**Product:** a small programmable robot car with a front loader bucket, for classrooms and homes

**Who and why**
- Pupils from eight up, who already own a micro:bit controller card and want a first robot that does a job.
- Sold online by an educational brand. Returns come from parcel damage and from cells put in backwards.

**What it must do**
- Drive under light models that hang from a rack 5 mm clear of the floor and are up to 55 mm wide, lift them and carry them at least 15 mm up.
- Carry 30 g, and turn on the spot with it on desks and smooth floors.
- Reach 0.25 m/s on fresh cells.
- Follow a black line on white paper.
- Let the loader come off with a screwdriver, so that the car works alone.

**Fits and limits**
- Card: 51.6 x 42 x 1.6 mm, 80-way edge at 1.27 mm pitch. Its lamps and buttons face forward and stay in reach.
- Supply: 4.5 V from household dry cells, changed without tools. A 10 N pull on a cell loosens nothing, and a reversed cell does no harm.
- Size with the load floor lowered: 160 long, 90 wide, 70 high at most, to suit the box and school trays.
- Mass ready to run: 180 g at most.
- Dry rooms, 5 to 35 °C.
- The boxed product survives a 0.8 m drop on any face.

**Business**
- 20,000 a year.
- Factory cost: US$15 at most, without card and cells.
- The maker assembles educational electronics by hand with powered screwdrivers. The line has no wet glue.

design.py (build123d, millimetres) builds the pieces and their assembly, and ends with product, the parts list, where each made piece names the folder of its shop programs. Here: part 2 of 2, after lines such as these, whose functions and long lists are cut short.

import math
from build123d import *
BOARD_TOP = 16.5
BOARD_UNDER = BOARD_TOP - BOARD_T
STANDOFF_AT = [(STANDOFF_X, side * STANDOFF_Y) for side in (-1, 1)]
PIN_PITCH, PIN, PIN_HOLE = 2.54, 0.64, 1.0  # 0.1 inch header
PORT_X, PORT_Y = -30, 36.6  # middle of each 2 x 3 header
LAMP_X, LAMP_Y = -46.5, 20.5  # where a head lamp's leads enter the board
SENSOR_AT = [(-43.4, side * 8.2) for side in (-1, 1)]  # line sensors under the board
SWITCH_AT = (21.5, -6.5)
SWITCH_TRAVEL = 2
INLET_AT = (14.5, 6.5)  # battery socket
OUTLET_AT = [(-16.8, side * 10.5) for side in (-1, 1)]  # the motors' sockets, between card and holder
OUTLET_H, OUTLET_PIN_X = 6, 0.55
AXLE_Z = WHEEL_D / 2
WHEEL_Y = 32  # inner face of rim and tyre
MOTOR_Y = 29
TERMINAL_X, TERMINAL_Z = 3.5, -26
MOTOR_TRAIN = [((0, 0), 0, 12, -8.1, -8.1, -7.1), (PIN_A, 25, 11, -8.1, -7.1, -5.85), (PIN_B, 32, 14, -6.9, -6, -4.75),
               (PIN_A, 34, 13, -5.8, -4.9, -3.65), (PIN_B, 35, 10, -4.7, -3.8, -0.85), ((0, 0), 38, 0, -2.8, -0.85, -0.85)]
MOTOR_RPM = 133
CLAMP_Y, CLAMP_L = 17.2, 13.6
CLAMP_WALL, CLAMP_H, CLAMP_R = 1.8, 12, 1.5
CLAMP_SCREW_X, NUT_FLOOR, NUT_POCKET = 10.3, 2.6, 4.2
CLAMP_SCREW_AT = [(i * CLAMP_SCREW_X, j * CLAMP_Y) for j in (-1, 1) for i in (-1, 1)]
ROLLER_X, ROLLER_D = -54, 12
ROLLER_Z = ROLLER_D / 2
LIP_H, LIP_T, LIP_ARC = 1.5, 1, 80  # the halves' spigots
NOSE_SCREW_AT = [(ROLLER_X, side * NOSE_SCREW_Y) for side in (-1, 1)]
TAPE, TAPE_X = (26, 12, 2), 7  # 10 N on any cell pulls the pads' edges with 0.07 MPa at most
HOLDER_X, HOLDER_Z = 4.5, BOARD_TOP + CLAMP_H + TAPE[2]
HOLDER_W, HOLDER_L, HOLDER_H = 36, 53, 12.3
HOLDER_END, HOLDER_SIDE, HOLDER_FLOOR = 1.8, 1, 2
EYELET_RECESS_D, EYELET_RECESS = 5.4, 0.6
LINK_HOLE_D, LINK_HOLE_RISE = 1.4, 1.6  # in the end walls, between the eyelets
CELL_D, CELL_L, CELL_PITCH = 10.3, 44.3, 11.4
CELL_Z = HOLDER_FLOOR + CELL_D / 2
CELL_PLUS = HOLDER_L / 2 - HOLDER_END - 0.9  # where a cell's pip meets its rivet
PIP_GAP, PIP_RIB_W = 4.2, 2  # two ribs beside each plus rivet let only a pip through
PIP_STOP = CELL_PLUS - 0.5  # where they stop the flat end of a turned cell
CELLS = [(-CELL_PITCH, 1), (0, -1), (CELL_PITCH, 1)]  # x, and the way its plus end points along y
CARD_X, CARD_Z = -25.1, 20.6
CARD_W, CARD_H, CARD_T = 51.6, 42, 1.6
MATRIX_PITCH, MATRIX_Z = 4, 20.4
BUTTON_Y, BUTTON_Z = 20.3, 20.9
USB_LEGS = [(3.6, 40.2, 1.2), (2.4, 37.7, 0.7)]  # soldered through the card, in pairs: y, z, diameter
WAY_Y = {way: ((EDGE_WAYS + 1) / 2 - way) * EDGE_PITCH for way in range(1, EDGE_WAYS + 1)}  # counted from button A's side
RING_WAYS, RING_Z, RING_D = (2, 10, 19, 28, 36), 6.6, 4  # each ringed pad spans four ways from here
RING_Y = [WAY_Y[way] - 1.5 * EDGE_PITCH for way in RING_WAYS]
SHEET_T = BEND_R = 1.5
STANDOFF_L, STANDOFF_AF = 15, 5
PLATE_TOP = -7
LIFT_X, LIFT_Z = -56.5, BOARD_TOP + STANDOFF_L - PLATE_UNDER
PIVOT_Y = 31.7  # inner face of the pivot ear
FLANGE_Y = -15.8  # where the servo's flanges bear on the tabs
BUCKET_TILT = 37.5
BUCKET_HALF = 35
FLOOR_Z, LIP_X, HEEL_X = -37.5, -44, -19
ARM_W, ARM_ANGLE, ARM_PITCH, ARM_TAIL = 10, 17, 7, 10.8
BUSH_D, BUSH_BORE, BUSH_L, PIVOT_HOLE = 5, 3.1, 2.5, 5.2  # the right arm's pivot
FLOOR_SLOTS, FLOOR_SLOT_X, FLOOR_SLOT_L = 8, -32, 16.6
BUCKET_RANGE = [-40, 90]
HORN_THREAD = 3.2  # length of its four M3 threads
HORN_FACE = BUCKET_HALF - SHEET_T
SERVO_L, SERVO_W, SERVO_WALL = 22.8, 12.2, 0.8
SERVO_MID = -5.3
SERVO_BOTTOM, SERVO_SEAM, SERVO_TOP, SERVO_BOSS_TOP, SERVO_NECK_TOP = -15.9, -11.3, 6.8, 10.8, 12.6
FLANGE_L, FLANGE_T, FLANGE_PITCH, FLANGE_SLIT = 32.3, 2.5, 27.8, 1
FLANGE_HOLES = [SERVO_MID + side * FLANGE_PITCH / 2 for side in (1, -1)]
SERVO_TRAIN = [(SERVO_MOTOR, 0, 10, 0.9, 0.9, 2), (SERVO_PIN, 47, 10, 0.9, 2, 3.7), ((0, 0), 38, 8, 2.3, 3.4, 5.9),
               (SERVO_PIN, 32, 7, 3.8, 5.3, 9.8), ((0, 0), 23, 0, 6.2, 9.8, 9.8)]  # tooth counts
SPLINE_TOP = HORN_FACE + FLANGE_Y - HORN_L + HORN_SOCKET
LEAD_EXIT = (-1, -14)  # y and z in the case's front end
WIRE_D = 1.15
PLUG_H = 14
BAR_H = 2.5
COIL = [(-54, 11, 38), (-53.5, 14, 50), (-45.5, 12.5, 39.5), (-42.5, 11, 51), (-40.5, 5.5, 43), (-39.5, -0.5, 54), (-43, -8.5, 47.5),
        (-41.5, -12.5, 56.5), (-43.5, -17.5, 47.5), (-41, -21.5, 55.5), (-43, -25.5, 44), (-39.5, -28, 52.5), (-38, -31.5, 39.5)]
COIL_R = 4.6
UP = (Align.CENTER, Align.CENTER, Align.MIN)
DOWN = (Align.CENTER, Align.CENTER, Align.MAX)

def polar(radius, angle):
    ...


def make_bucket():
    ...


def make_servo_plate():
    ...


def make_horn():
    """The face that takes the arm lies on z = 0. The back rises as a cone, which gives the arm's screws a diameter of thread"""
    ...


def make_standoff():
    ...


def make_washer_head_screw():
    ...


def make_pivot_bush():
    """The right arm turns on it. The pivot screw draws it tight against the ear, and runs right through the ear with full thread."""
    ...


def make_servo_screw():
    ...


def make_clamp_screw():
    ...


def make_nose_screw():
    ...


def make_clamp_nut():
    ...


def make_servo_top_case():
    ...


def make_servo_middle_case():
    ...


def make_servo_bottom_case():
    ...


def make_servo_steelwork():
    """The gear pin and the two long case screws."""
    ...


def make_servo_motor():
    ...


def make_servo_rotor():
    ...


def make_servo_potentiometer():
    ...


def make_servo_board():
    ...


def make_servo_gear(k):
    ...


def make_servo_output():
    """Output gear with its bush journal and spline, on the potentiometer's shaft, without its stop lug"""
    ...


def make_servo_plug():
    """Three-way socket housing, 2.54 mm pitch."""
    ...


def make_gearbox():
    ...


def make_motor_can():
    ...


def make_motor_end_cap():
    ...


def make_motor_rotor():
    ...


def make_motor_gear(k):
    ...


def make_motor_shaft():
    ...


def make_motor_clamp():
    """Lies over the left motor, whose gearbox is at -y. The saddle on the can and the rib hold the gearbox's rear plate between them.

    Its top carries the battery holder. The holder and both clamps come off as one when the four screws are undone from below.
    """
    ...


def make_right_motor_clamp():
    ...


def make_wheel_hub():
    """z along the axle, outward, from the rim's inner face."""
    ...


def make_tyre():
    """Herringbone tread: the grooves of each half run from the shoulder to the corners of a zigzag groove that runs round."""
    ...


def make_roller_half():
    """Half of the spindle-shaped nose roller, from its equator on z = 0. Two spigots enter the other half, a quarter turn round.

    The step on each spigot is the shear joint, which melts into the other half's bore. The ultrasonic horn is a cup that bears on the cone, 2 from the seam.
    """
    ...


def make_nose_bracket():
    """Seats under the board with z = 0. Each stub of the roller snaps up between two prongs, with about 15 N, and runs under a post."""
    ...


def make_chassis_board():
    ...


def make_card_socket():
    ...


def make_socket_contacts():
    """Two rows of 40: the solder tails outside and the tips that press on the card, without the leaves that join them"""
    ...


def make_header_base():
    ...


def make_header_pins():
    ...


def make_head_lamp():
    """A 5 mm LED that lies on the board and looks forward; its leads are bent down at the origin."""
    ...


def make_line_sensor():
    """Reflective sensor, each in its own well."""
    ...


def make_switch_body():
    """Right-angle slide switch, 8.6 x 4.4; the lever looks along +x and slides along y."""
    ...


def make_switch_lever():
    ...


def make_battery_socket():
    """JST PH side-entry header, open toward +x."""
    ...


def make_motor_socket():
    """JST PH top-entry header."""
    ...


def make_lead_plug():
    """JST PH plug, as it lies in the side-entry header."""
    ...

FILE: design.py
# ======================================================== micro:bit (bought); its face looks along -x

def make_card():
    with BuildPart() as card:
        with BuildSketch(Plane.YZ):
            with Locations((0, CARD_H / 2)):
                RectangleRounded(CARD_W, CARD_H, 3)
            with Locations(*[(y, RING_Z) for y in RING_Y]):
                Circle(RING_D / 2, mode=Mode.SUBTRACT)
        extrude(amount=CARD_T / 2, both=True)
        with Locations(Plane.YZ.offset(CARD_T / 2)):  # processor, USB interface, accelerometer and compass
            for y, z, size in ((-14, 27, 6), (15, 24, 5), (-20, 14, 2), (-20, 18, 2)):
                with Locations((y, z)):
                    Box(size, size, 0.9, align=UP)
        with Locations(Plane.YZ.offset(-CARD_T / 2 - 3.2)), Locations((0, BUTTON_Z)), GridLocations(2 * BUTTON_Y, 0, 2, 1):
            Box(5.8, 5.8, 0.2, align=DOWN)  # covers and caps of buttons A and B
            Cylinder(1.75, 1.1, align=DOWN)
    return card.part


def make_card_rings():
    """The gold edge: five ringed pads and the narrow contacts between them."""
    with BuildPart() as rings:
        with BuildSketch(Plane.YZ.offset(-CARD_T / 2)):
            with Locations(*[(y, RING_Z) for y in RING_Y]):
                Circle(RING_D / 2 + 0.5)
                with Locations((0, -2.8)):
                    Rectangle(4.8, 5.6)
                Circle(RING_D / 2, mode=Mode.SUBTRACT)
            with Locations(*[(y, 3) for way, y in WAY_Y.items() if not any(0 <= way - first < 4 for first in RING_WAYS)]):
                Rectangle(0.7, 4)
        extrude(amount=-0.02)
    return rings.part


def make_card_leds():
    with BuildPart() as leds:
        with Locations(Plane.YZ.offset(-CARD_T / 2)), Locations((0, MATRIX_Z)), GridLocations(MATRIX_PITCH, MATRIX_PITCH, 5, 5):
            Box(0.8, 1.7, 0.6, align=DOWN)
    return leds.part


def make_card_buttons():
    with BuildPart() as buttons:
        with Locations(Plane.YZ.offset(-CARD_T / 2)), Locations((0, BUTTON_Z)), GridLocations(2 * BUTTON_Y, 0, 2, 1):
            Box(6.2, 6.2, 3.2, align=DOWN)
        with Locations(Plane.YZ.offset(CARD_T / 2)), Locations((8.6, CARD_H - 3.5)):
            Box(6.2, 6.2, 3.2, align=UP)  # reset
            Cylinder(1.75, 4.2, align=UP)
    return buttons.part


def make_card_metalwork():
    """The micro USB socket with its legs, and the legs and cover rivets of the two buttons."""
    with BuildPart() as metal:
        with BuildSketch(Plane.XY.offset(CARD_H - 4.6)), Locations((CARD_T / 2 + 1.3, 0)):
            RectangleRounded(2.6, 7.6, 0.7)
        extrude(amount=5.4)
        with BuildSketch(Plane.XY.offset(CARD_H + 0.8)), Locations((CARD_T / 2 + 1.3, 0)):
            RectangleRounded(2, 7, 0.5)
            Rectangle(0.6, 5, mode=Mode.SUBTRACT)
        extrude(amount=-4, mode=Mode.SUBTRACT)
        with Locations(Plane.YZ.offset(-CARD_T / 2)), Locations((-BUTTON_Y, BUTTON_Z), (BUTTON_Y, BUTTON_Z)), GridLocations(4.5, 7.4, 2, 2):
            Box(0.8, 1.2, 0.8, align=DOWN)
        with Locations(Plane.YZ.offset(-CARD_T / 2 - 3.4)), Locations((-BUTTON_Y, BUTTON_Z), (BUTTON_Y, BUTTON_Z)), GridLocations(4.2, 4.2, 2, 2):
            Cylinder(0.45, 0.25, align=DOWN)
        for y, z, d in USB_LEGS:
            with Locations(Plane.YZ.offset(-CARD_T / 2)), Locations((-y, z), (y, z)):
                Cone(d / 4, d / 2, 0.25, align=DOWN)
    return metal.part


def make_card_battery_socket():
    with BuildPart() as socket:
        with Locations((CARD_T / 2 + 2.6, 17.6, CARD_H)):
            Box(5.2, 7.9, 7, align=DOWN)
            Box(3.8, 5.6, 5, align=DOWN, mode=Mode.SUBTRACT)
            with Locations((2, 0)):
                Box(2, 2.4, 4, align=DOWN, mode=Mode.SUBTRACT)
    return socket.part


# ======================================================== Battery holder and cells

def make_tape():
    with BuildPart() as tape:
        with BuildSketch():
            RectangleRounded(*TAPE[:2], 1)
        extrude(amount=TAPE[2])
    return tape.part


def make_holder_tray():
    with BuildPart() as tray:
        Box(HOLDER_W, HOLDER_L, HOLDER_H, align=UP)
        fillet(tray.edges().filter_by(Axis.Y), 2)
        fillet(tray.edges().group_by(Axis.Y)[0] + tray.edges().group_by(Axis.Y)[-1], 0.6)
        with Locations((0, 0, HOLDER_FLOOR)):
            Box(HOLDER_W - 2 * HOLDER_SIDE, HOLDER_L - 2 * HOLDER_END, HOLDER_H, align=UP, mode=Mode.SUBTRACT)
            with GridLocations(CELL_PITCH, 0, 2, 1):
                Box(0.8, HOLDER_L - 2 * HOLDER_END, 5.5, align=UP)
        wall = HOLDER_L / 2 - HOLDER_END
        with Locations(*[(x + way * (PIP_GAP + PIP_RIB_W) / 2, plus * (wall + PIP_STOP) / 2, HOLDER_FLOOR) for x, plus in CELLS for way in (-1, 1)]):
            Box(PIP_RIB_W, wall - PIP_STOP, 5.5, align=UP)  # as high as the dividers, and below the links
        with Locations((0, 0, HOLDER_H - 3)):
            Box(HOLDER_W, HOLDER_L - 2 * HOLDER_END, 3, align=UP, mode=Mode.SUBTRACT)
        with Locations((0, 0, HOLDER_H - 5)):
            Box(HOLDER_W, 20, 5, align=UP, mode=Mode.SUBTRACT)  # room for a finger
        for side in (-1, 1):
            with Locations(Location((0, side * HOLDER_L / 2, CELL_Z), (-side * 90, 0, 0))):
                with Locations(*[(x, 0) for x, _ in CELLS]):
                    CounterBoreHole(1, EYELET_RECESS_D / 2, EYELET_RECESS, HOLDER_END)
                with Locations((0, -side * LINK_HOLE_RISE)), GridLocations(CELL_PITCH, 0, 2, 1):
                    Hole(LINK_HOLE_D / 2, HOLDER_END)
    return tray.part


def make_holder_contacts():
    """An eyelet at both ends of each cell and a coil spring at its minus end, drawn as fitted. Two links put the cells in series."""
    wall, seat = HOLDER_L / 2 - HOLDER_END, EYELET_RECESS - HOLDER_END
    fitted = wall - (CELL_L - CELL_PLUS)
    with BuildPart(mode=Mode.PRIVATE) as eyelet:
        with BuildSketch(Plane.XZ):
            Polygon((0.6, seat - 0.35), (1.9, seat - 0.35), (1.9, seat), (1, seat), (1, 0), (3.6, 0), (3.6, 0.4),
                    (2, 0.4), (1.7, wall - CELL_PLUS), (0.6, wall - CELL_PLUS), align=None)
        revolve(axis=Axis.Z)
    with BuildPart(mode=Mode.PRIVATE) as plus_eyelet:
        add(eyelet.part)
        Cylinder(PIP_GAP / 2 - 0.15, 6, mode=Mode.INTERSECT)  # fits between the ribs
    with BuildPart(mode=Mode.PRIVATE) as spring:
        coil = Helix(pitch=(fitted - 0.8) / 3, height=fitted - 0.8, radius=3.2, center=(0, 0, 0.55), cone_angle=-10, mode=Mode.PRIVATE)
        with BuildSketch(Plane(coil @ 0, z_dir=coil % 0)):
            Circle(0.3)
        sweep(path=coil, is_frenet=True)
    with BuildPart() as contacts:
        for x, plus in CELLS:
            for side in (-1, 1):
                with Locations(Location((x, side * wall, CELL_Z), (side * 90, 0, 0))):
                    add(plus_eyelet.part if side == plus else eyelet.part)
                    if side != plus:
                        add(spring.part)
        with Locations(*[(-side * CELL_PITCH / 2, side * (wall - 0.15), CELL_Z + LINK_HOLE_RISE) for side in (-1, 1)]):
            Box(CELL_PITCH - 2, 0.3, 1.8)  # links
    return contacts.part


def make_cell():
    with BuildPart() as cell:
        Cylinder(CELL_D / 2, CELL_L - 1.2, align=UP)
        fillet(cell.edges().filter_by(GeomType.CIRCLE), 0.5)
        Cylinder(1.85, CELL_L, align=UP)
    return cell.part


# ======================================================== Cables

def course(points, first=None, last=None):
    """Way-points on the chassis, each heading from its predecessor to its successor."""
    points = [Vector(p) for p in points]
    ways = [(points[min(k + 1, len(points) - 1)] - points[k]).normalized() + (points[k] - points[max(k - 1, 0)]).normalized() for k in range(1, len(points) - 1)]
    return [["chassis", tuple(p), tuple(Vector(w).normalized())] for p, w in zip(points, [first, *ways, last])]


def servo_wire(k):
    """One wire of the flat lead (-1 ground, 0 supply, 1 signal), from the servo through the coils into the plug."""
    front, y, z = LIFT_X - SERVO_MID - SERVO_L / 2, FLANGE_Y - LEAD_EXIT[1], LIFT_Z - LEAD_EXIT[0]
    plug = Vector(PORT_X, PIN_PITCH / 2 - PORT_Y, BOARD_TOP + BAR_H + PLUG_H)
    rise = Vector(0, 0, k * WIRE_D)
    points = [Vector(p) + rise for p in ((front + 2, y, z), (front - 0.6, y, z), (front - 3.6, y + 1.3, z + 0.3), (front - 4.9, y + 4.6, z + 1),
                                         (front - 4.6, y + 9, z + 2), (front - 1.6, y + 12.3, z + 1), (front + 3, y + 12.8, z - 2))]
    turns = [Vector(p) for p in COIL]
    middles = [(turns[max(i - 1, 0)] + turns[i] * 2 + turns[min(i + 1, len(turns) - 1)]) / 4 for i in range(len(turns))]
    for i, (a, b) in enumerate(zip(turns, turns[1:])):
        axis = middles[min(i + 2, len(turns) - 1)] - middles[max(i - 1, 0)]
        axis = Vector(axis.X * 0.3, min(axis.Y, -3), 0).normalized()
        bulge = (b - a).cross(axis).normalized() * (-COIL_R if i else -0.5 * COIL_R)
        lead = axis * (b - a).dot(axis)
        for f in (0, 0.25, 0.5, 0.75):
            points.append(a + lead * f + (b - a - lead) * (1 - math.cos(math.pi * f)) / 2 + bulge * math.sin(math.pi * f) + axis * (k * WIRE_D))
    points += [turns[-1] + axis * (k * WIRE_D)]
    points += [plug + Vector(p) + Vector(k * spread, 0, 0) for p, spread in (((0, 0, 14), 1.3), ((0, 0, 6), 2), ((0, 0, 0), PIN_PITCH), ((0, 0, -3), PIN_PITCH))]
    return course(points, (-1, 0, 0), (0, 0, -1))


def motor_wire(side, k):
    """From a motor's terminal (1 rear, -1 front), forward under the holder and down into its plug."""
    x, y = OUTLET_AT[0][0], side * (OUTLET_AT[1][1] + k)
    start, top = (k * TERMINAL_X, side * (MOTOR_Y + TERMINAL_Z + 0.4), AXLE_Z + 0.7), BOARD_TOP + OUTLET_H
    over = [(start[0] - 3.5, start[1], top + 4.4 + k), (x + 7.5, side * 5, top + 5.6 + k)] if k > 0 else [(start[0] - 3.5, start[1], top + 3.6)]
    return course([start, *over, (x + 2.6, y - side * 1.6, top + 5.6 + k / 2), (x, y, top + 2), (x, y, top)], (0, 0, 1), (0, 0, -1))


def battery_wire(k):
    """From an end rivet of the holder, along its rear wall and down into the plug (1 plus, -1 minus)."""
    rear, y, z = HOLDER_X + HOLDER_W / 2, INLET_AT[1] + k, BOARD_TOP + 2.4
    end = k * (HOLDER_L / 2 + 0.7)
    rivet, level = HOLDER_X + k * CELL_PITCH, HOLDER_Z + CELL_Z
    start = [(rivet, k * (HOLDER_L / 2 + 0.3), level)] + ([] if k > 0 else [(rivet + 6, end, level - 3.6), (rivet + 20, end, level - 4)])
    return course([*start, (rear - 2.5, end, level - 2 + k), (rear + 1.3, end - k * 3.8, level - 3 + k), (rear + 1.5, y + k * 11, level - 4.5 + k), (rear + 3, y + k * 2, level - 8),
                   (rear + 3.8, y, z + 3.8), (rear + 0.2, y, z), (INLET_AT[0] + 6, y, z)], (1, 0, -0.3), (-1, 0, 0))


if __name__ == "__main__":
    on_board = Pos(0, 0, BOARD_TOP)
    under_board = Pos(0, 0, BOARD_UNDER)
    sides = [Rot(0, 0, 0), Rot(0, 0, 180)]  # left, right
    motors = [side * Pos(0, -MOTOR_Y, AXLE_Z) * Rot(90, 0, 0) for side in sides]
    wheels = [side * Pos(0, -WHEEL_Y, AXLE_Z) * Rot(90, 0, 0) for side in sides]
    ports = [on_board * Pos(PORT_X, side * PORT_Y) for side in (-1, 1)]
    lift = Pos(LIFT_X, 0, LIFT_Z)
    raised = lift * Rot(0, BUCKET_TILT, 0)
    arm = raised * Rot(0, -ARM_ANGLE, 0)
    servo = lift * Pos(0, FLANGE_Y, 0) * Rot(90, 0, 180)
    card = Pos(CARD_X, 0, CARD_Z)
    holder = Pos(HOLDER_X, 0, HOLDER_Z)
    roller = Pos(ROLLER_X, 0, ROLLER_Z)
    left, right, below = Rot(90, 0, 0), Rot(-90, 0, 0), Rot(180, 0, 0)  # the way a screw's head looks

    m3_screw, header_base = make_washer_head_screw(), make_header_base()
    small_screw, lead_plug = make_servo_screw(), make_lead_plug()

    def copies(piece, places):
        return [place * piece for place in places]

    assembly = Compound(children=[
        under_board * make_chassis_board(),  # Chassis board-1
        on_board * Pos(CARD_X, 0) * make_card_socket(),  # Card socket-1
        on_board * Pos(CARD_X, 0) * make_socket_contacts(),  # Socket contacts-1
        *copies(header_base, [port * Pos(-PIN_PITCH, 0) for port in ports]),  # Ground header
        *copies(header_base, ports),  # Supply header
        *copies(header_base, [port * Pos(PIN_PITCH, 0) for port in ports]),  # Signal header
        *copies(make_header_pins(), ports),  # Header pins
        *copies(make_head_lamp(), [on_board * Pos(LAMP_X, side * LAMP_Y) for side in (-1, 1)]),  # Head lamp
        *copies(make_line_sensor(), [under_board * Pos(x, y) * Rot(0, 180, 0) for x, y in SENSOR_AT]),  # Line sensor
        on_board * Pos(*SWITCH_AT) * make_switch_body(),  # Power switch-1
        on_board * Pos(*SWITCH_AT) * make_switch_lever(),  # Switch lever-1
        on_board * Pos(*INLET_AT) * make_battery_socket(),  # Battery socket-1
        on_board * Pos(*INLET_AT) * lead_plug,  # Battery plug-1
        *copies(make_motor_socket(), [on_board * Pos(x, y) for x, y in OUTLET_AT]),  # Motor socket
        *copies(lead_plug, [on_board * Pos(x + 2.4, y, -0.25) * Rot(0, -90, 0) for x, y in OUTLET_AT]),  # Motor plug
        *copies(make_gearbox(), motors),  # Gearbox
        *copies(make_motor_can(), motors),  # Motor can
        *copies(make_motor_end_cap(), motors),  # Motor end cap
        *copies(make_motor_rotor(), motors),  # Motor rotor
        *copies(make_motor_gear(1), motors),  # Motor gear A
        *copies(make_motor_gear(2), motors),  # Motor gear B
        *copies(make_motor_gear(3), motors),  # Motor gear C
        *copies(make_motor_gear(4), motors),  # Motor gear D
        *copies(make_motor_shaft(), motors),  # Motor shaft
        on_board * Pos(0, -CLAMP_Y) * make_motor_clamp(),  # Motor clamp-1
        on_board * Pos(0, CLAMP_Y) * make_right_motor_clamp(),  # Right motor clamp-1
        *copies(make_clamp_nut(), [on_board * Pos(x, y, NUT_FLOOR) for x, y in CLAMP_SCREW_AT]),  # Clamp nut
        *copies(make_clamp_screw(), [under_board * Pos(x, y) * below for x, y in CLAMP_SCREW_AT]),  # Clamp screw
        *copies(make_wheel_hub(), wheels),  # Wheel hub
        *copies(make_tyre(), wheels),  # Tyre
        under_board * Pos(ROLLER_X, 0) * make_nose_bracket(),  # Nose bracket-1
        *copies(make_nose_screw(), [on_board * Pos(x, y) for x, y in NOSE_SCREW_AT]),  # Nose screw
        *copies(make_roller_half(), [roller * left, roller * right * Rot(0, 0, 90 - LIP_ARC)]),  # Roller half
        *copies(make_tape(), [on_board * Pos(TAPE_X, side * CLAMP_Y, CLAMP_H) for side in (-1, 1)]),  # Foam tape
        holder * make_holder_tray(),  # Battery holder-1
        holder * make_holder_contacts(),  # Holder contacts-1
        *copies(make_cell(), [holder * Pos(x, plus * (CELL_PLUS - CELL_L), CELL_Z) * Rot(-90 * plus, 0, 0) for x, plus in CELLS]),  # Cell
        card * make_card(),  # Controller card-1
        card * make_card_rings(),  # Card edge pads-1
        card * make_card_leds(),  # Card LEDs-1
        card * make_card_buttons(),  # Card buttons-1
        card * make_card_metalwork(),  # Card USB socket-1
        card * make_card_battery_socket(),  # Card battery socket-1
        *copies(make_standoff(), [on_board * Pos(x, y) for x, y in STANDOFF_AT]),  # Standoff
        *copies(m3_screw, [under_board * Pos(x, y) * below for x, y in STANDOFF_AT]),  # Washer head screw
        lift * make_servo_plate(),  # Servo plate-1
        *copies(m3_screw, [Pos(x, y, LIFT_Z + PLATE_TOP) for x, y in STANDOFF_AT]),  # Washer head screw
        servo * make_servo_top_case(),  # Servo top case-1
        servo * make_servo_middle_case(),  # Servo middle case-1
        servo * make_servo_bottom_case(),  # Servo bottom case-1
        servo * make_servo_steelwork(),  # Servo pins-1
        servo * make_servo_motor(),  # Servo motor-1
        servo * make_servo_potentiometer(),  # Servo potentiometer-1
        servo * make_servo_board(),  # Servo board-1
        servo * make_servo_rotor(),  # Servo rotor-1
        servo * make_servo_gear(1),  # Servo gear A-1
        servo * make_servo_gear(2),  # Servo gear B-1
        servo * make_servo_gear(3),  # Servo gear C-1
        servo * make_servo_output(),  # Servo output-1
        *copies(small_screw, [servo * Pos(x, 0, FLANGE_T) for x in FLANGE_HOLES]),  # Servo screw
        ports[0] * Pos(0, PIN_PITCH / 2, BAR_H) * make_servo_plug(),  # Servo plug-1
        arm * Pos(0, -HORN_FACE, 0) * right * make_horn(),  # Horn-1
        arm * Pos(0, -HORN_FACE, 0) * left * small_screw,  # Servo screw-3
        raised * make_bucket(),  # Bucket-1
        *copies(m3_screw, [arm * Pos(side * ARM_PITCH, -BUCKET_HALF, 0) * left for side in (-1, 1)]),  # Washer head screw
        lift * Pos(0, PIVOT_Y + SHEET_T, 0) * right * make_pivot_bush(),  # Pivot bush-1
        lift * Pos(0, PIVOT_Y + SHEET_T + BUSH_L, 0) * right * m3_screw,  # Pivot screw-1
    ])

    MOTOR = "N20 micro metal gear motor with 150:1 gearbox, 4.5 V, 133 rpm, 0.09 N m and 0.55 A stalled"
    SERVO = "hobby servo micro 9 g class with metal gearbox, 180 deg, 4.8 V, 0.18 N m"
    CARD = "BBC micro:bit V1 controller card, 3.3 V 30 mA"
    SOCKET = "micro:bit edge socket, upright, 80 contacts at 1.27 mm"
    HEADER = "pin header 2x3, 2.54 mm pitch, straight, coloured bases"
    SWITCH = "right-angle slide switch SK-12D07, SPDT, 0.3 A"
    SERVO_BLUE = "#1c34c0 clear plastic"
    PLUG = "JST PH plug PHR-2 with crimped contacts, 2 A"
    HOLDER = "battery holder 3 x AAA, 53 x 36 x 12, plus contacts set back between ribs, leads, 4.5 V"

    def bought(name, material, finish, grams, **more):
        return {"bought": name, "material": material, "finish": finish, "grams": grams, **more}

    def thread(male, d, pitch, start, end):
        return {"male": male, "d": d, "pitch": pitch, "from": start, "to": end}

    def names(piece, *numbers):
        return [f"{piece}-{n}" for n in numbers]

    # The gear trains inside the three drives: body and joint name, copy, and the place of each shaft.
    trains = [(f"{side} wheel", place, MOTOR_TRAIN, [f"{piece}-{n}" for piece in ("Motor rotor", "Motor gear A", "Motor gear B", "Motor gear C", "Motor gear D", "Motor shaft")])
              for n, side, place in zip((1, 2), ("left", "right"), motors)]
    trains += [("bucket", servo, SERVO_TRAIN, [f"{piece}-1" for piece in ("Servo rotor", "Servo gear A", "Servo gear B", "Servo gear C", "Servo output")])]
    gear_bodies, gear_joints, gear_couples = {}, [], []
    for output, place, train, members in trains:
        shafts = [f"{output} rotor", *[f"{output} gear {k}" for k in range(1, len(train) - 1)], output]
        for k in reversed(range(len(train) - 1)):
            gear_bodies[shafts[k]] = [members[k]]
            gear_joints.append({"name": shafts[k], "type": "hinge", "on": "chassis", "moves": shafts[k], "at": tuple((place * Pos(*train[k][0], train[k][4])).position), "axis": [0, 1, 0]})
            gear_couples.append({"follows": shafts[k], "drive": shafts[k + 1], "ratio": -train[k + 1][1] / train[k][2], "between": members[k:k + 2], "unit": True})
    gear_motor = [[f"Gearbox-{n}", f"Motor can-{n}", f"Motor end cap-{n}", *trains[n - 1][3]] for n in (1, 2)]
    servo_unit = [f"Servo {piece}-1" for piece in ("top case", "middle case", "bottom case", "pins", "motor", "potentiometer", "board")] + trains[2][3]
    card_unit = ["Controller card-1"] + [f"Card {piece}-1" for piece in ("edge pads", "LEDs", "buttons", "USB socket", "battery socket")]
    clamps = ["Motor clamp-1", "Right motor clamp-1"]
    header = [[f"{piece}-{n}" for piece in ("Ground header", "Supply header", "Signal header", "Header pins")] for n in (1, 2)]
    above, beneath, from_left, from_right = ({"from": way, "travel": 30} for way in ([0, 0, 1], [0, 0, -1], [0, -1, 0], [0, 1, 0]))

    product = {
        "name": "micro:Maqueen Lite robot car with Mechanic Loader",
        "yearly": 20000,
        "pieces": {
            "Chassis board": {"folder": "chassis_board", "material": "FR4", "finish": "black plastic"},
            "Bucket": {"folder": "bucket", "material": "aluminium 5052-H32", "finish": "black anodised"},
            "Servo plate": {"folder": "servo_plate", "material": "aluminium 5052-H32", "finish": "black anodised",
                            "threads": [thread(False, 3, 0.5, [0, PIVOT_Y + SHEET_T, 0], [0, PIVOT_Y, 0])] + [thread(False, 2.5, 0.45, [-x, FLANGE_Y, 0], [-x, FLANGE_Y + SHEET_T, 0]) for x in FLANGE_HOLES]},
            "Wheel hub": {"folder": "wheel_hub", "material": "ABS", "finish": "white plastic"},
            "Tyre": {"folder": "tyre", "material": "rubber NR", "finish": "black rubber"},
            "Motor clamp": {"folder": "motor_clamp", "material": "ABS", "finish": "white plastic"},
            "Right motor clamp": {"folder": "right_motor_clamp", "material": "ABS", "finish": "white plastic"},
            "Nose bracket": {"folder": "nose_bracket", "material": "PA6", "finish": "white plastic"},
            "Roller half": {"folder": "roller_half", "material": "acetal (POM)", "finish": "white plastic"},
            "Foam tape": {"folder": "foam_tape", "material": "foam", "finish": "dark grey rubber"},  # with adhesive on both faces
            "Card socket": bought(SOCKET, "PBT-GF30", "black plastic", 4),
            "Socket contacts": bought(SOCKET, "phosphor bronze", "nickel", 0.27, flexible=True),
            "Ground header": bought(HEADER, "PBT-GF30", "black plastic", 0.04),
            "Supply header": bought(HEADER, "PBT-GF30", "#c8283c plastic", 0.04),
            "Signal header": bought(HEADER, "PBT-GF30", "#6fae66 plastic", 0.04),
            "Header pins": bought(HEADER, "brass", "gold", 0.24),
            "Head lamp": bought("red LED 5 mm, 2 V 10 mA, leads bent at a right angle", "epoxy", "#b0120c plastic", 0.3),
            "Line sensor": bought("reflective infrared sensor TCRT5000 with daylight filter, range 0.2 to 15 mm, 1.25 V 20 mA", "PC", "black plastic", 0.25),
            "Power switch": bought(SWITCH, "steel", "zinc steel", 0.37),
            "Switch lever": bought(SWITCH, "acetal (POM)", "black plastic", 0.04),
            "Battery socket": bought("JST PH side-entry header S2B-PH-K, 2 A", "PA6", "white plastic", 0.2),
            "Battery plug": bought(PLUG, "PA6", "white plastic", 0.1),
            "Motor socket": bought("JST PH top-entry header B2B-PH-K, 2 A", "PA6", "white plastic", 0.15),
            "Motor plug": bought(PLUG, "PA6", "white plastic", 0.1),
            "Gearbox": bought(MOTOR, "brass", "brass", 2.4),
            "Motor can": bought(MOTOR, "steel", "zinc steel", 3.4),
            "Motor end cap": bought(MOTOR, "PA6", "black plastic", 0.3),
            "Motor rotor": bought(MOTOR, "steel and copper", "copper", 2.2),
            **{f"Motor gear {letter}": bought(MOTOR, "steel", "steel", 0.13) for letter in "ABCD"},
            "Motor shaft": bought(MOTOR, "steel", "steel", 0.9),
            "Clamp nut": {"bought": "ISO4032 M2"},
            "Clamp screw": {"bought": "ISO7045 M2x6"},  # bought with a locking patch, which the name lacks
            "Nose screw": {"bought": "TAPPING 2.2x6.5"},
            "Battery holder": bought(HOLDER, "ABS", "black plastic", 6.5),
            "Holder contacts": bought(HOLDER, "spring steel", "nickel", 1.1, flexible=True),  # only the springs flex, not the eyelets
            "Cell": {"bought": "CELL AAA", "finish": "#4a4640 paint", "grams": 11.5},
            "Controller card": bought(CARD, "FR4", "black plastic", 7),
            "Card edge pads": bought(CARD, "copper", "gold", 0.03),
            "Card LEDs": bought(CARD, "epoxy", "#d8cfb0 plastic", 0.1),
            "Card buttons": bought(CARD, "PA6", "#5e4a46 plastic", 0.8),
            "Card USB socket": bought(CARD, "steel", "nickel", 0.4),  # the buttons' legs and rivets are drawn with it
            "Card battery socket": bought(CARD, "PA6", "#eee6cc plastic", 0.3),
            "Standoff": bought("hexagon standoff M3 x 15, female-female, 5 across flats, brass", "brass", "brass", 1.9,
                               threads=[thread(False, 3, 0.5, [0, 0, z], [0, 0, STANDOFF_L / 2]) for z in (0, STANDOFF_L)]),
            "Washer head screw": bought("cross pan washer-head screw M3 x 5, washer 7 across", "steel", "nickel", 0.7, threads=[thread(True, 3, 0.5, [0, 0, 0], [0, 0, -5])]),

            "Pivot screw": bought("cross pan washer-head screw M3 x 5, washer 7 across, with locking patch", "steel", "nickel", 0.7, threads=[thread(True, 3, 0.5, [0, 0, 0], [0, 0, -5])]),
            "Pivot bush": bought("round spacer M3 x 2.5, bore 3.1, outside 5, nickel-plated brass", "brass", "nickel", 0.25),
            "Servo screw": bought("cross pan head screw M2.5 x 5, small head", "steel", "nickel", 0.35, threads=[thread(True, 2.5, 0.45, [0, 0, 0], [0, 0, -5])]),
            "Servo top case": bought(SERVO, "PC", SERVO_BLUE, 1.3),
            "Servo middle case": bought(SERVO, "PC", SERVO_BLUE, 1),
            "Servo bottom case": bought(SERVO, "PC", SERVO_BLUE, 0.5),
            "Servo pins": bought(SERVO, "steel", "steel", 0.3),
            "Servo motor": bought(SERVO, "steel", "zinc steel", 2.3),
            "Servo potentiometer": bought(SERVO, "PBT-GF30", "#4fb878 plastic", 0.6),
            "Servo board": bought(SERVO, "FR4", "green plastic", 0.4),
            "Servo rotor": bought(SERVO, "steel and copper", "copper", 1.1),
            **{f"Servo gear {letter}": bought(SERVO, "steel", "steel", 0.6) for letter in "ABC"},
            "Servo output": bought(SERVO, "steel", "steel", 2.2, threads=[thread(False, 2.5, 0.45, [0, 0, SPLINE_TOP], [0, 0, SPLINE_TOP - 4.5])]),
            "Horn": bought("aluminium disc horn 19.5 across, 4.8 mm spline of 20 teeth, four M3 holes on a circle of 14", "aluminium", "aluminium", 2.2,  # sold with the servo
                           threads=[thread(False, 3, 0.5, [*polar(ARM_PITCH, angle), 0], [*polar(ARM_PITCH, angle), HORN_THREAD]) for angle in range(0, 360, 90)]),
            "Servo plug": bought("three-way servo plug, 2.54 mm pitch, with crimped contacts, 3 A", "PA6", "black plastic", 0.4),
        },
        "bodies": {
            "chassis": ["Chassis board-1"],
            "left wheel": ["Motor shaft-1", "Wheel hub-1", "Tyre-1"],
            "right wheel": ["Motor shaft-2", "Wheel hub-2", "Tyre-2"],
            "nose roller": names("Roller half", 1, 2),
            "bucket": ["Bucket-1", "Horn-1", "Servo output-1", "Servo screw-3", *names("Washer head screw", 5, 6)],
            "switch lever": ["Switch lever-1"],
            **gear_bodies,
        },
        "joins": [
            *[[copy, "Chassis board-1", "solder"] for copy in ("Socket contacts-1", *names("Header pins", 1, 2), *names("Head lamp", 1, 2), *names("Line sensor", 1, 2),
                                                               "Power switch-1", "Battery socket-1", *names("Motor socket", 1, 2))],
            *[[copy, card_unit[0], "solder"] for copy in card_unit[2:]],
            *[[base, port[-1], "press"] for port in header for base in port[:-1]],
            ["Battery plug-1", "Battery socket-1", "press"],
            *[[f"Motor plug-{n}", f"Motor socket-{n}", "press"] for n in (1, 2)],
            ["Servo plug-1", "Header pins-1", "press"],
            ["Controller card-1", "Socket contacts-1", "clamp"],
            *[[f"Cell-{n}", "Holder contacts-1", "clamp"] for n in (1, 2, 3)],
            *[[f"Foam tape-{n}", other, "glue"] for n, clamp in enumerate(clamps, 1) for other in (clamp, "Battery holder-1")],
            *[[f"Wheel hub-{n}", other, "press"] for n in (1, 2) for other in (f"Motor shaft-{n}", f"Tyre-{n}")],
            ["Roller half-1", "Roller half-2", "weld"],
            *[[f"Roller half-{n}", "Nose bracket-1", "snap"] for n in (1, 2)],
        ],
        "joints": [
            {"name": "left wheel", "type": "hinge", "on": "chassis", "moves": "left wheel", "at": [0, -MOTOR_Y, AXLE_Z], "axis": [0, 1, 0]},
            {"name": "right wheel", "type": "hinge", "on": "chassis", "moves": "right wheel", "at": [0, MOTOR_Y, AXLE_Z], "axis": [0, 1, 0]},
            {"name": "bucket", "type": "hinge", "on": "chassis", "moves": "bucket", "at": [LIFT_X, FLANGE_Y - SERVO_BOSS_TOP, LIFT_Z], "axis": [0, 1, 0], "range": BUCKET_RANGE},
            {"name": "nose roller", "type": "hinge", "on": "chassis", "moves": "nose roller", "at": [ROLLER_X, 0, ROLLER_Z], "axis": [0, 1, 0]},
            {"name": "power", "type": "slide", "on": "chassis", "moves": "switch lever", "at": [SWITCH_AT[0] + 2, SWITCH_AT[1], BOARD_TOP + 2.2], "axis": [0, 1, 0],
             "range": [0, SWITCH_TRAVEL], "holds_by": ["Switch lever-1", "Power switch-1"]},
            *gear_joints,
        ],
        "couples": gear_couples,
        # Ratings at the cells' 4.5 V, without the drives' fuses; the servo's fuse lets it hold 0.044 N m. The bucket with 30 g asks 0.02 N m, and 0.03 while it speeds up; a wheel slips at 0.015 N m.
        "drives": [
            *[{"joint": f"{side} wheel", "by": [f"Motor can-{n}", f"Motor rotor-{n}"], "rated": 0.02, "peak": 0.09, "speed": MOTOR_RPM * 6} for n, side in ((1, "left"), (2, "right"))],
            {"joint": "bucket", "by": ["Servo motor-1", "Servo rotor-1"], "rated": 0.055, "peak": 0.165, "speed": 560},
        ],
        "tools": [{"on": "Bucket-1", "at": tuple((raised * Pos(FLOOR_SLOT_X, 0, FLOOR_Z + SHEET_T)).position), "payload_kg": 0.03}],
        "carries": [{"on": ["Bucket-1"], "newtons": 0.3}],
        "rolls": {"along": [-1, 0, 0], "wheels": [["left wheel", "Tyre-1"], ["right wheel", "Tyre-2"], ["nose roller", *names("Roller half", 1, 2)]]},
        # Rails: cells 4.5 V, 0.4 A at work and 1.7 A, as they sag, with all three drives stalled but for their fuses, through the JST PH lead (2 A), a resettable fuse (holds 1.1 A,
        #   trips by 2.2 A), a MOSFET that blocks reversed cells, and a second that the slide switch turns on; that switch is the only stop.
        #   4.5 V: TB6612 bridges (1.2 A) to the two motors (0.55 A stalled), each on a JST PH lead; servo (0.75 A stalled) on port S1; colour LEDs.
        #   Each motor and the servo's supply has its own resettable fuse on the board (holds 0.2 A, trips by 0.4 A, about 1.5 ohms).
        #   3.3 V, 0.15 A from an AP2112K: the STM8 helper, the line sensors, the remote receiver, the buzzer and the general ports.
        #   3 V, 30 mA from that rail through a Schottky diode: the card, by its edge socket. A card on USB feeds nothing back, so the switch still stops the drives.
        # Signals: card to helper by I2C; helper to the bridges and to the servo's orange wire. The servo reads its own potentiometer; the wheels run open loop.
        #   The line sensors give the card 1 on white and 0 on black. The ultrasonic socket is for the car without its loader; its signals are also on the general ports.
        "cables": [
            *[{"d": WIRE_D, "finish": f"{colour} plastic", "through": servo_wire(k)} for k, colour in ((-1, "#5a3430"), (0, "#e0351e"), (1, "#f07d1c"))],
            *[{"d": 0.8, "finish": "red plastic" if k > 0 else "black plastic", "through": motor_wire(side, k)} for side in (-1, 1) for k in (1, -1)],
            *[{"d": 1.1, "finish": "red plastic" if k > 0 else "black plastic", "through": battery_wire(k)} for k in (1, -1)],
        ],
        "order": [
            {"put": ["Chassis board-1"]},
            {"put": ["Card socket-1", "Socket contacts-1"], **above},
            {"put": header[0], **above},
            {"put": header[1], **above},
            {"put": [*names("Head lamp", 1, 2), "Battery socket-1", *names("Motor socket", 1, 2)], **above},
            {"put": ["Power switch-1", "Switch lever-1"], **above},
            {"put": names("Line sensor", 1, 2), **beneath},
            {"put": gear_motor[0], **above},
            {"put": gear_motor[1], **above},
            {"put": clamps, **above},
            {"put": names("Clamp nut", 1, 2, 3, 4), **above},
            {"put": names("Clamp screw", 1, 2, 3, 4), **beneath},
            {"put": names("Motor plug", 1, 2), **above},
            {"put": ["Nose bracket-1"], **beneath},
            {"put": names("Nose screw", 1, 2), **above},
            {"group": "roller", "steps": [{"put": ["Roller half-1"]}, {"put": ["Roller half-2"], **from_right}]},
            {"put": ["@roller"], **beneath},
            {"group": "left", "steps": [{"put": ["Wheel hub-1"]}, {"put": ["Tyre-1"], **from_left}]},
            {"put": ["@left"], **from_left},
            {"group": "right", "steps": [{"put": ["Wheel hub-2"]}, {"put": ["Tyre-2"], **from_right}]},
            {"put": ["@right"], **from_right},
            {"put": names("Foam tape", 1, 2), **above},
            {"put": ["Battery holder-1", "Holder contacts-1"], **above},
            {"put": ["Battery plug-1"], "from": [1, 0, 0], "travel": 15},
            {"put": names("Standoff", 1, 2), **above},
            {"put": names("Washer head screw", 1, 2), **beneath},
            {"put": ["Servo plate-1"], **above},
            {"put": names("Washer head screw", 3, 4), **above},
            {"put": servo_unit, **above},
            {"put": names("Servo screw", 1, 2), **from_left},
            {"put": ["Horn-1"], **from_left},
            {"put": ["Bucket-1"], "from": [-1, 0, 0], "travel": 40},
            {"put": ["Servo screw-3", *names("Washer head screw", 5, 6)], **from_left},
            {"put": ["Pivot bush-1"], **from_right},
            {"put": ["Pivot screw-1"], **from_right},
            {"put": ["Servo plug-1"], **above},
            {"put": card_unit, **above},
            {"put": names("Cell", 1, 2, 3), **above},
        ],
        "show": [
            {"move": {"bucket": BUCKET_RANGE[0]}, "seconds": 0.8},
            {"move": {"roll": 90}, "seconds": 1.3},
            {"move": {"bucket": 35}, "seconds": 1.1},
            {"move": {"roll": 0}, "seconds": 1.3},
            {"move": {"bucket": BUCKET_RANGE[0]}, "seconds": 0.9},
            {"move": {"bucket": 0}, "seconds": 0.6},
        ],
        "spec": {"grams": 160, "size": [None, 81, None], "volts": 4.5},
    }
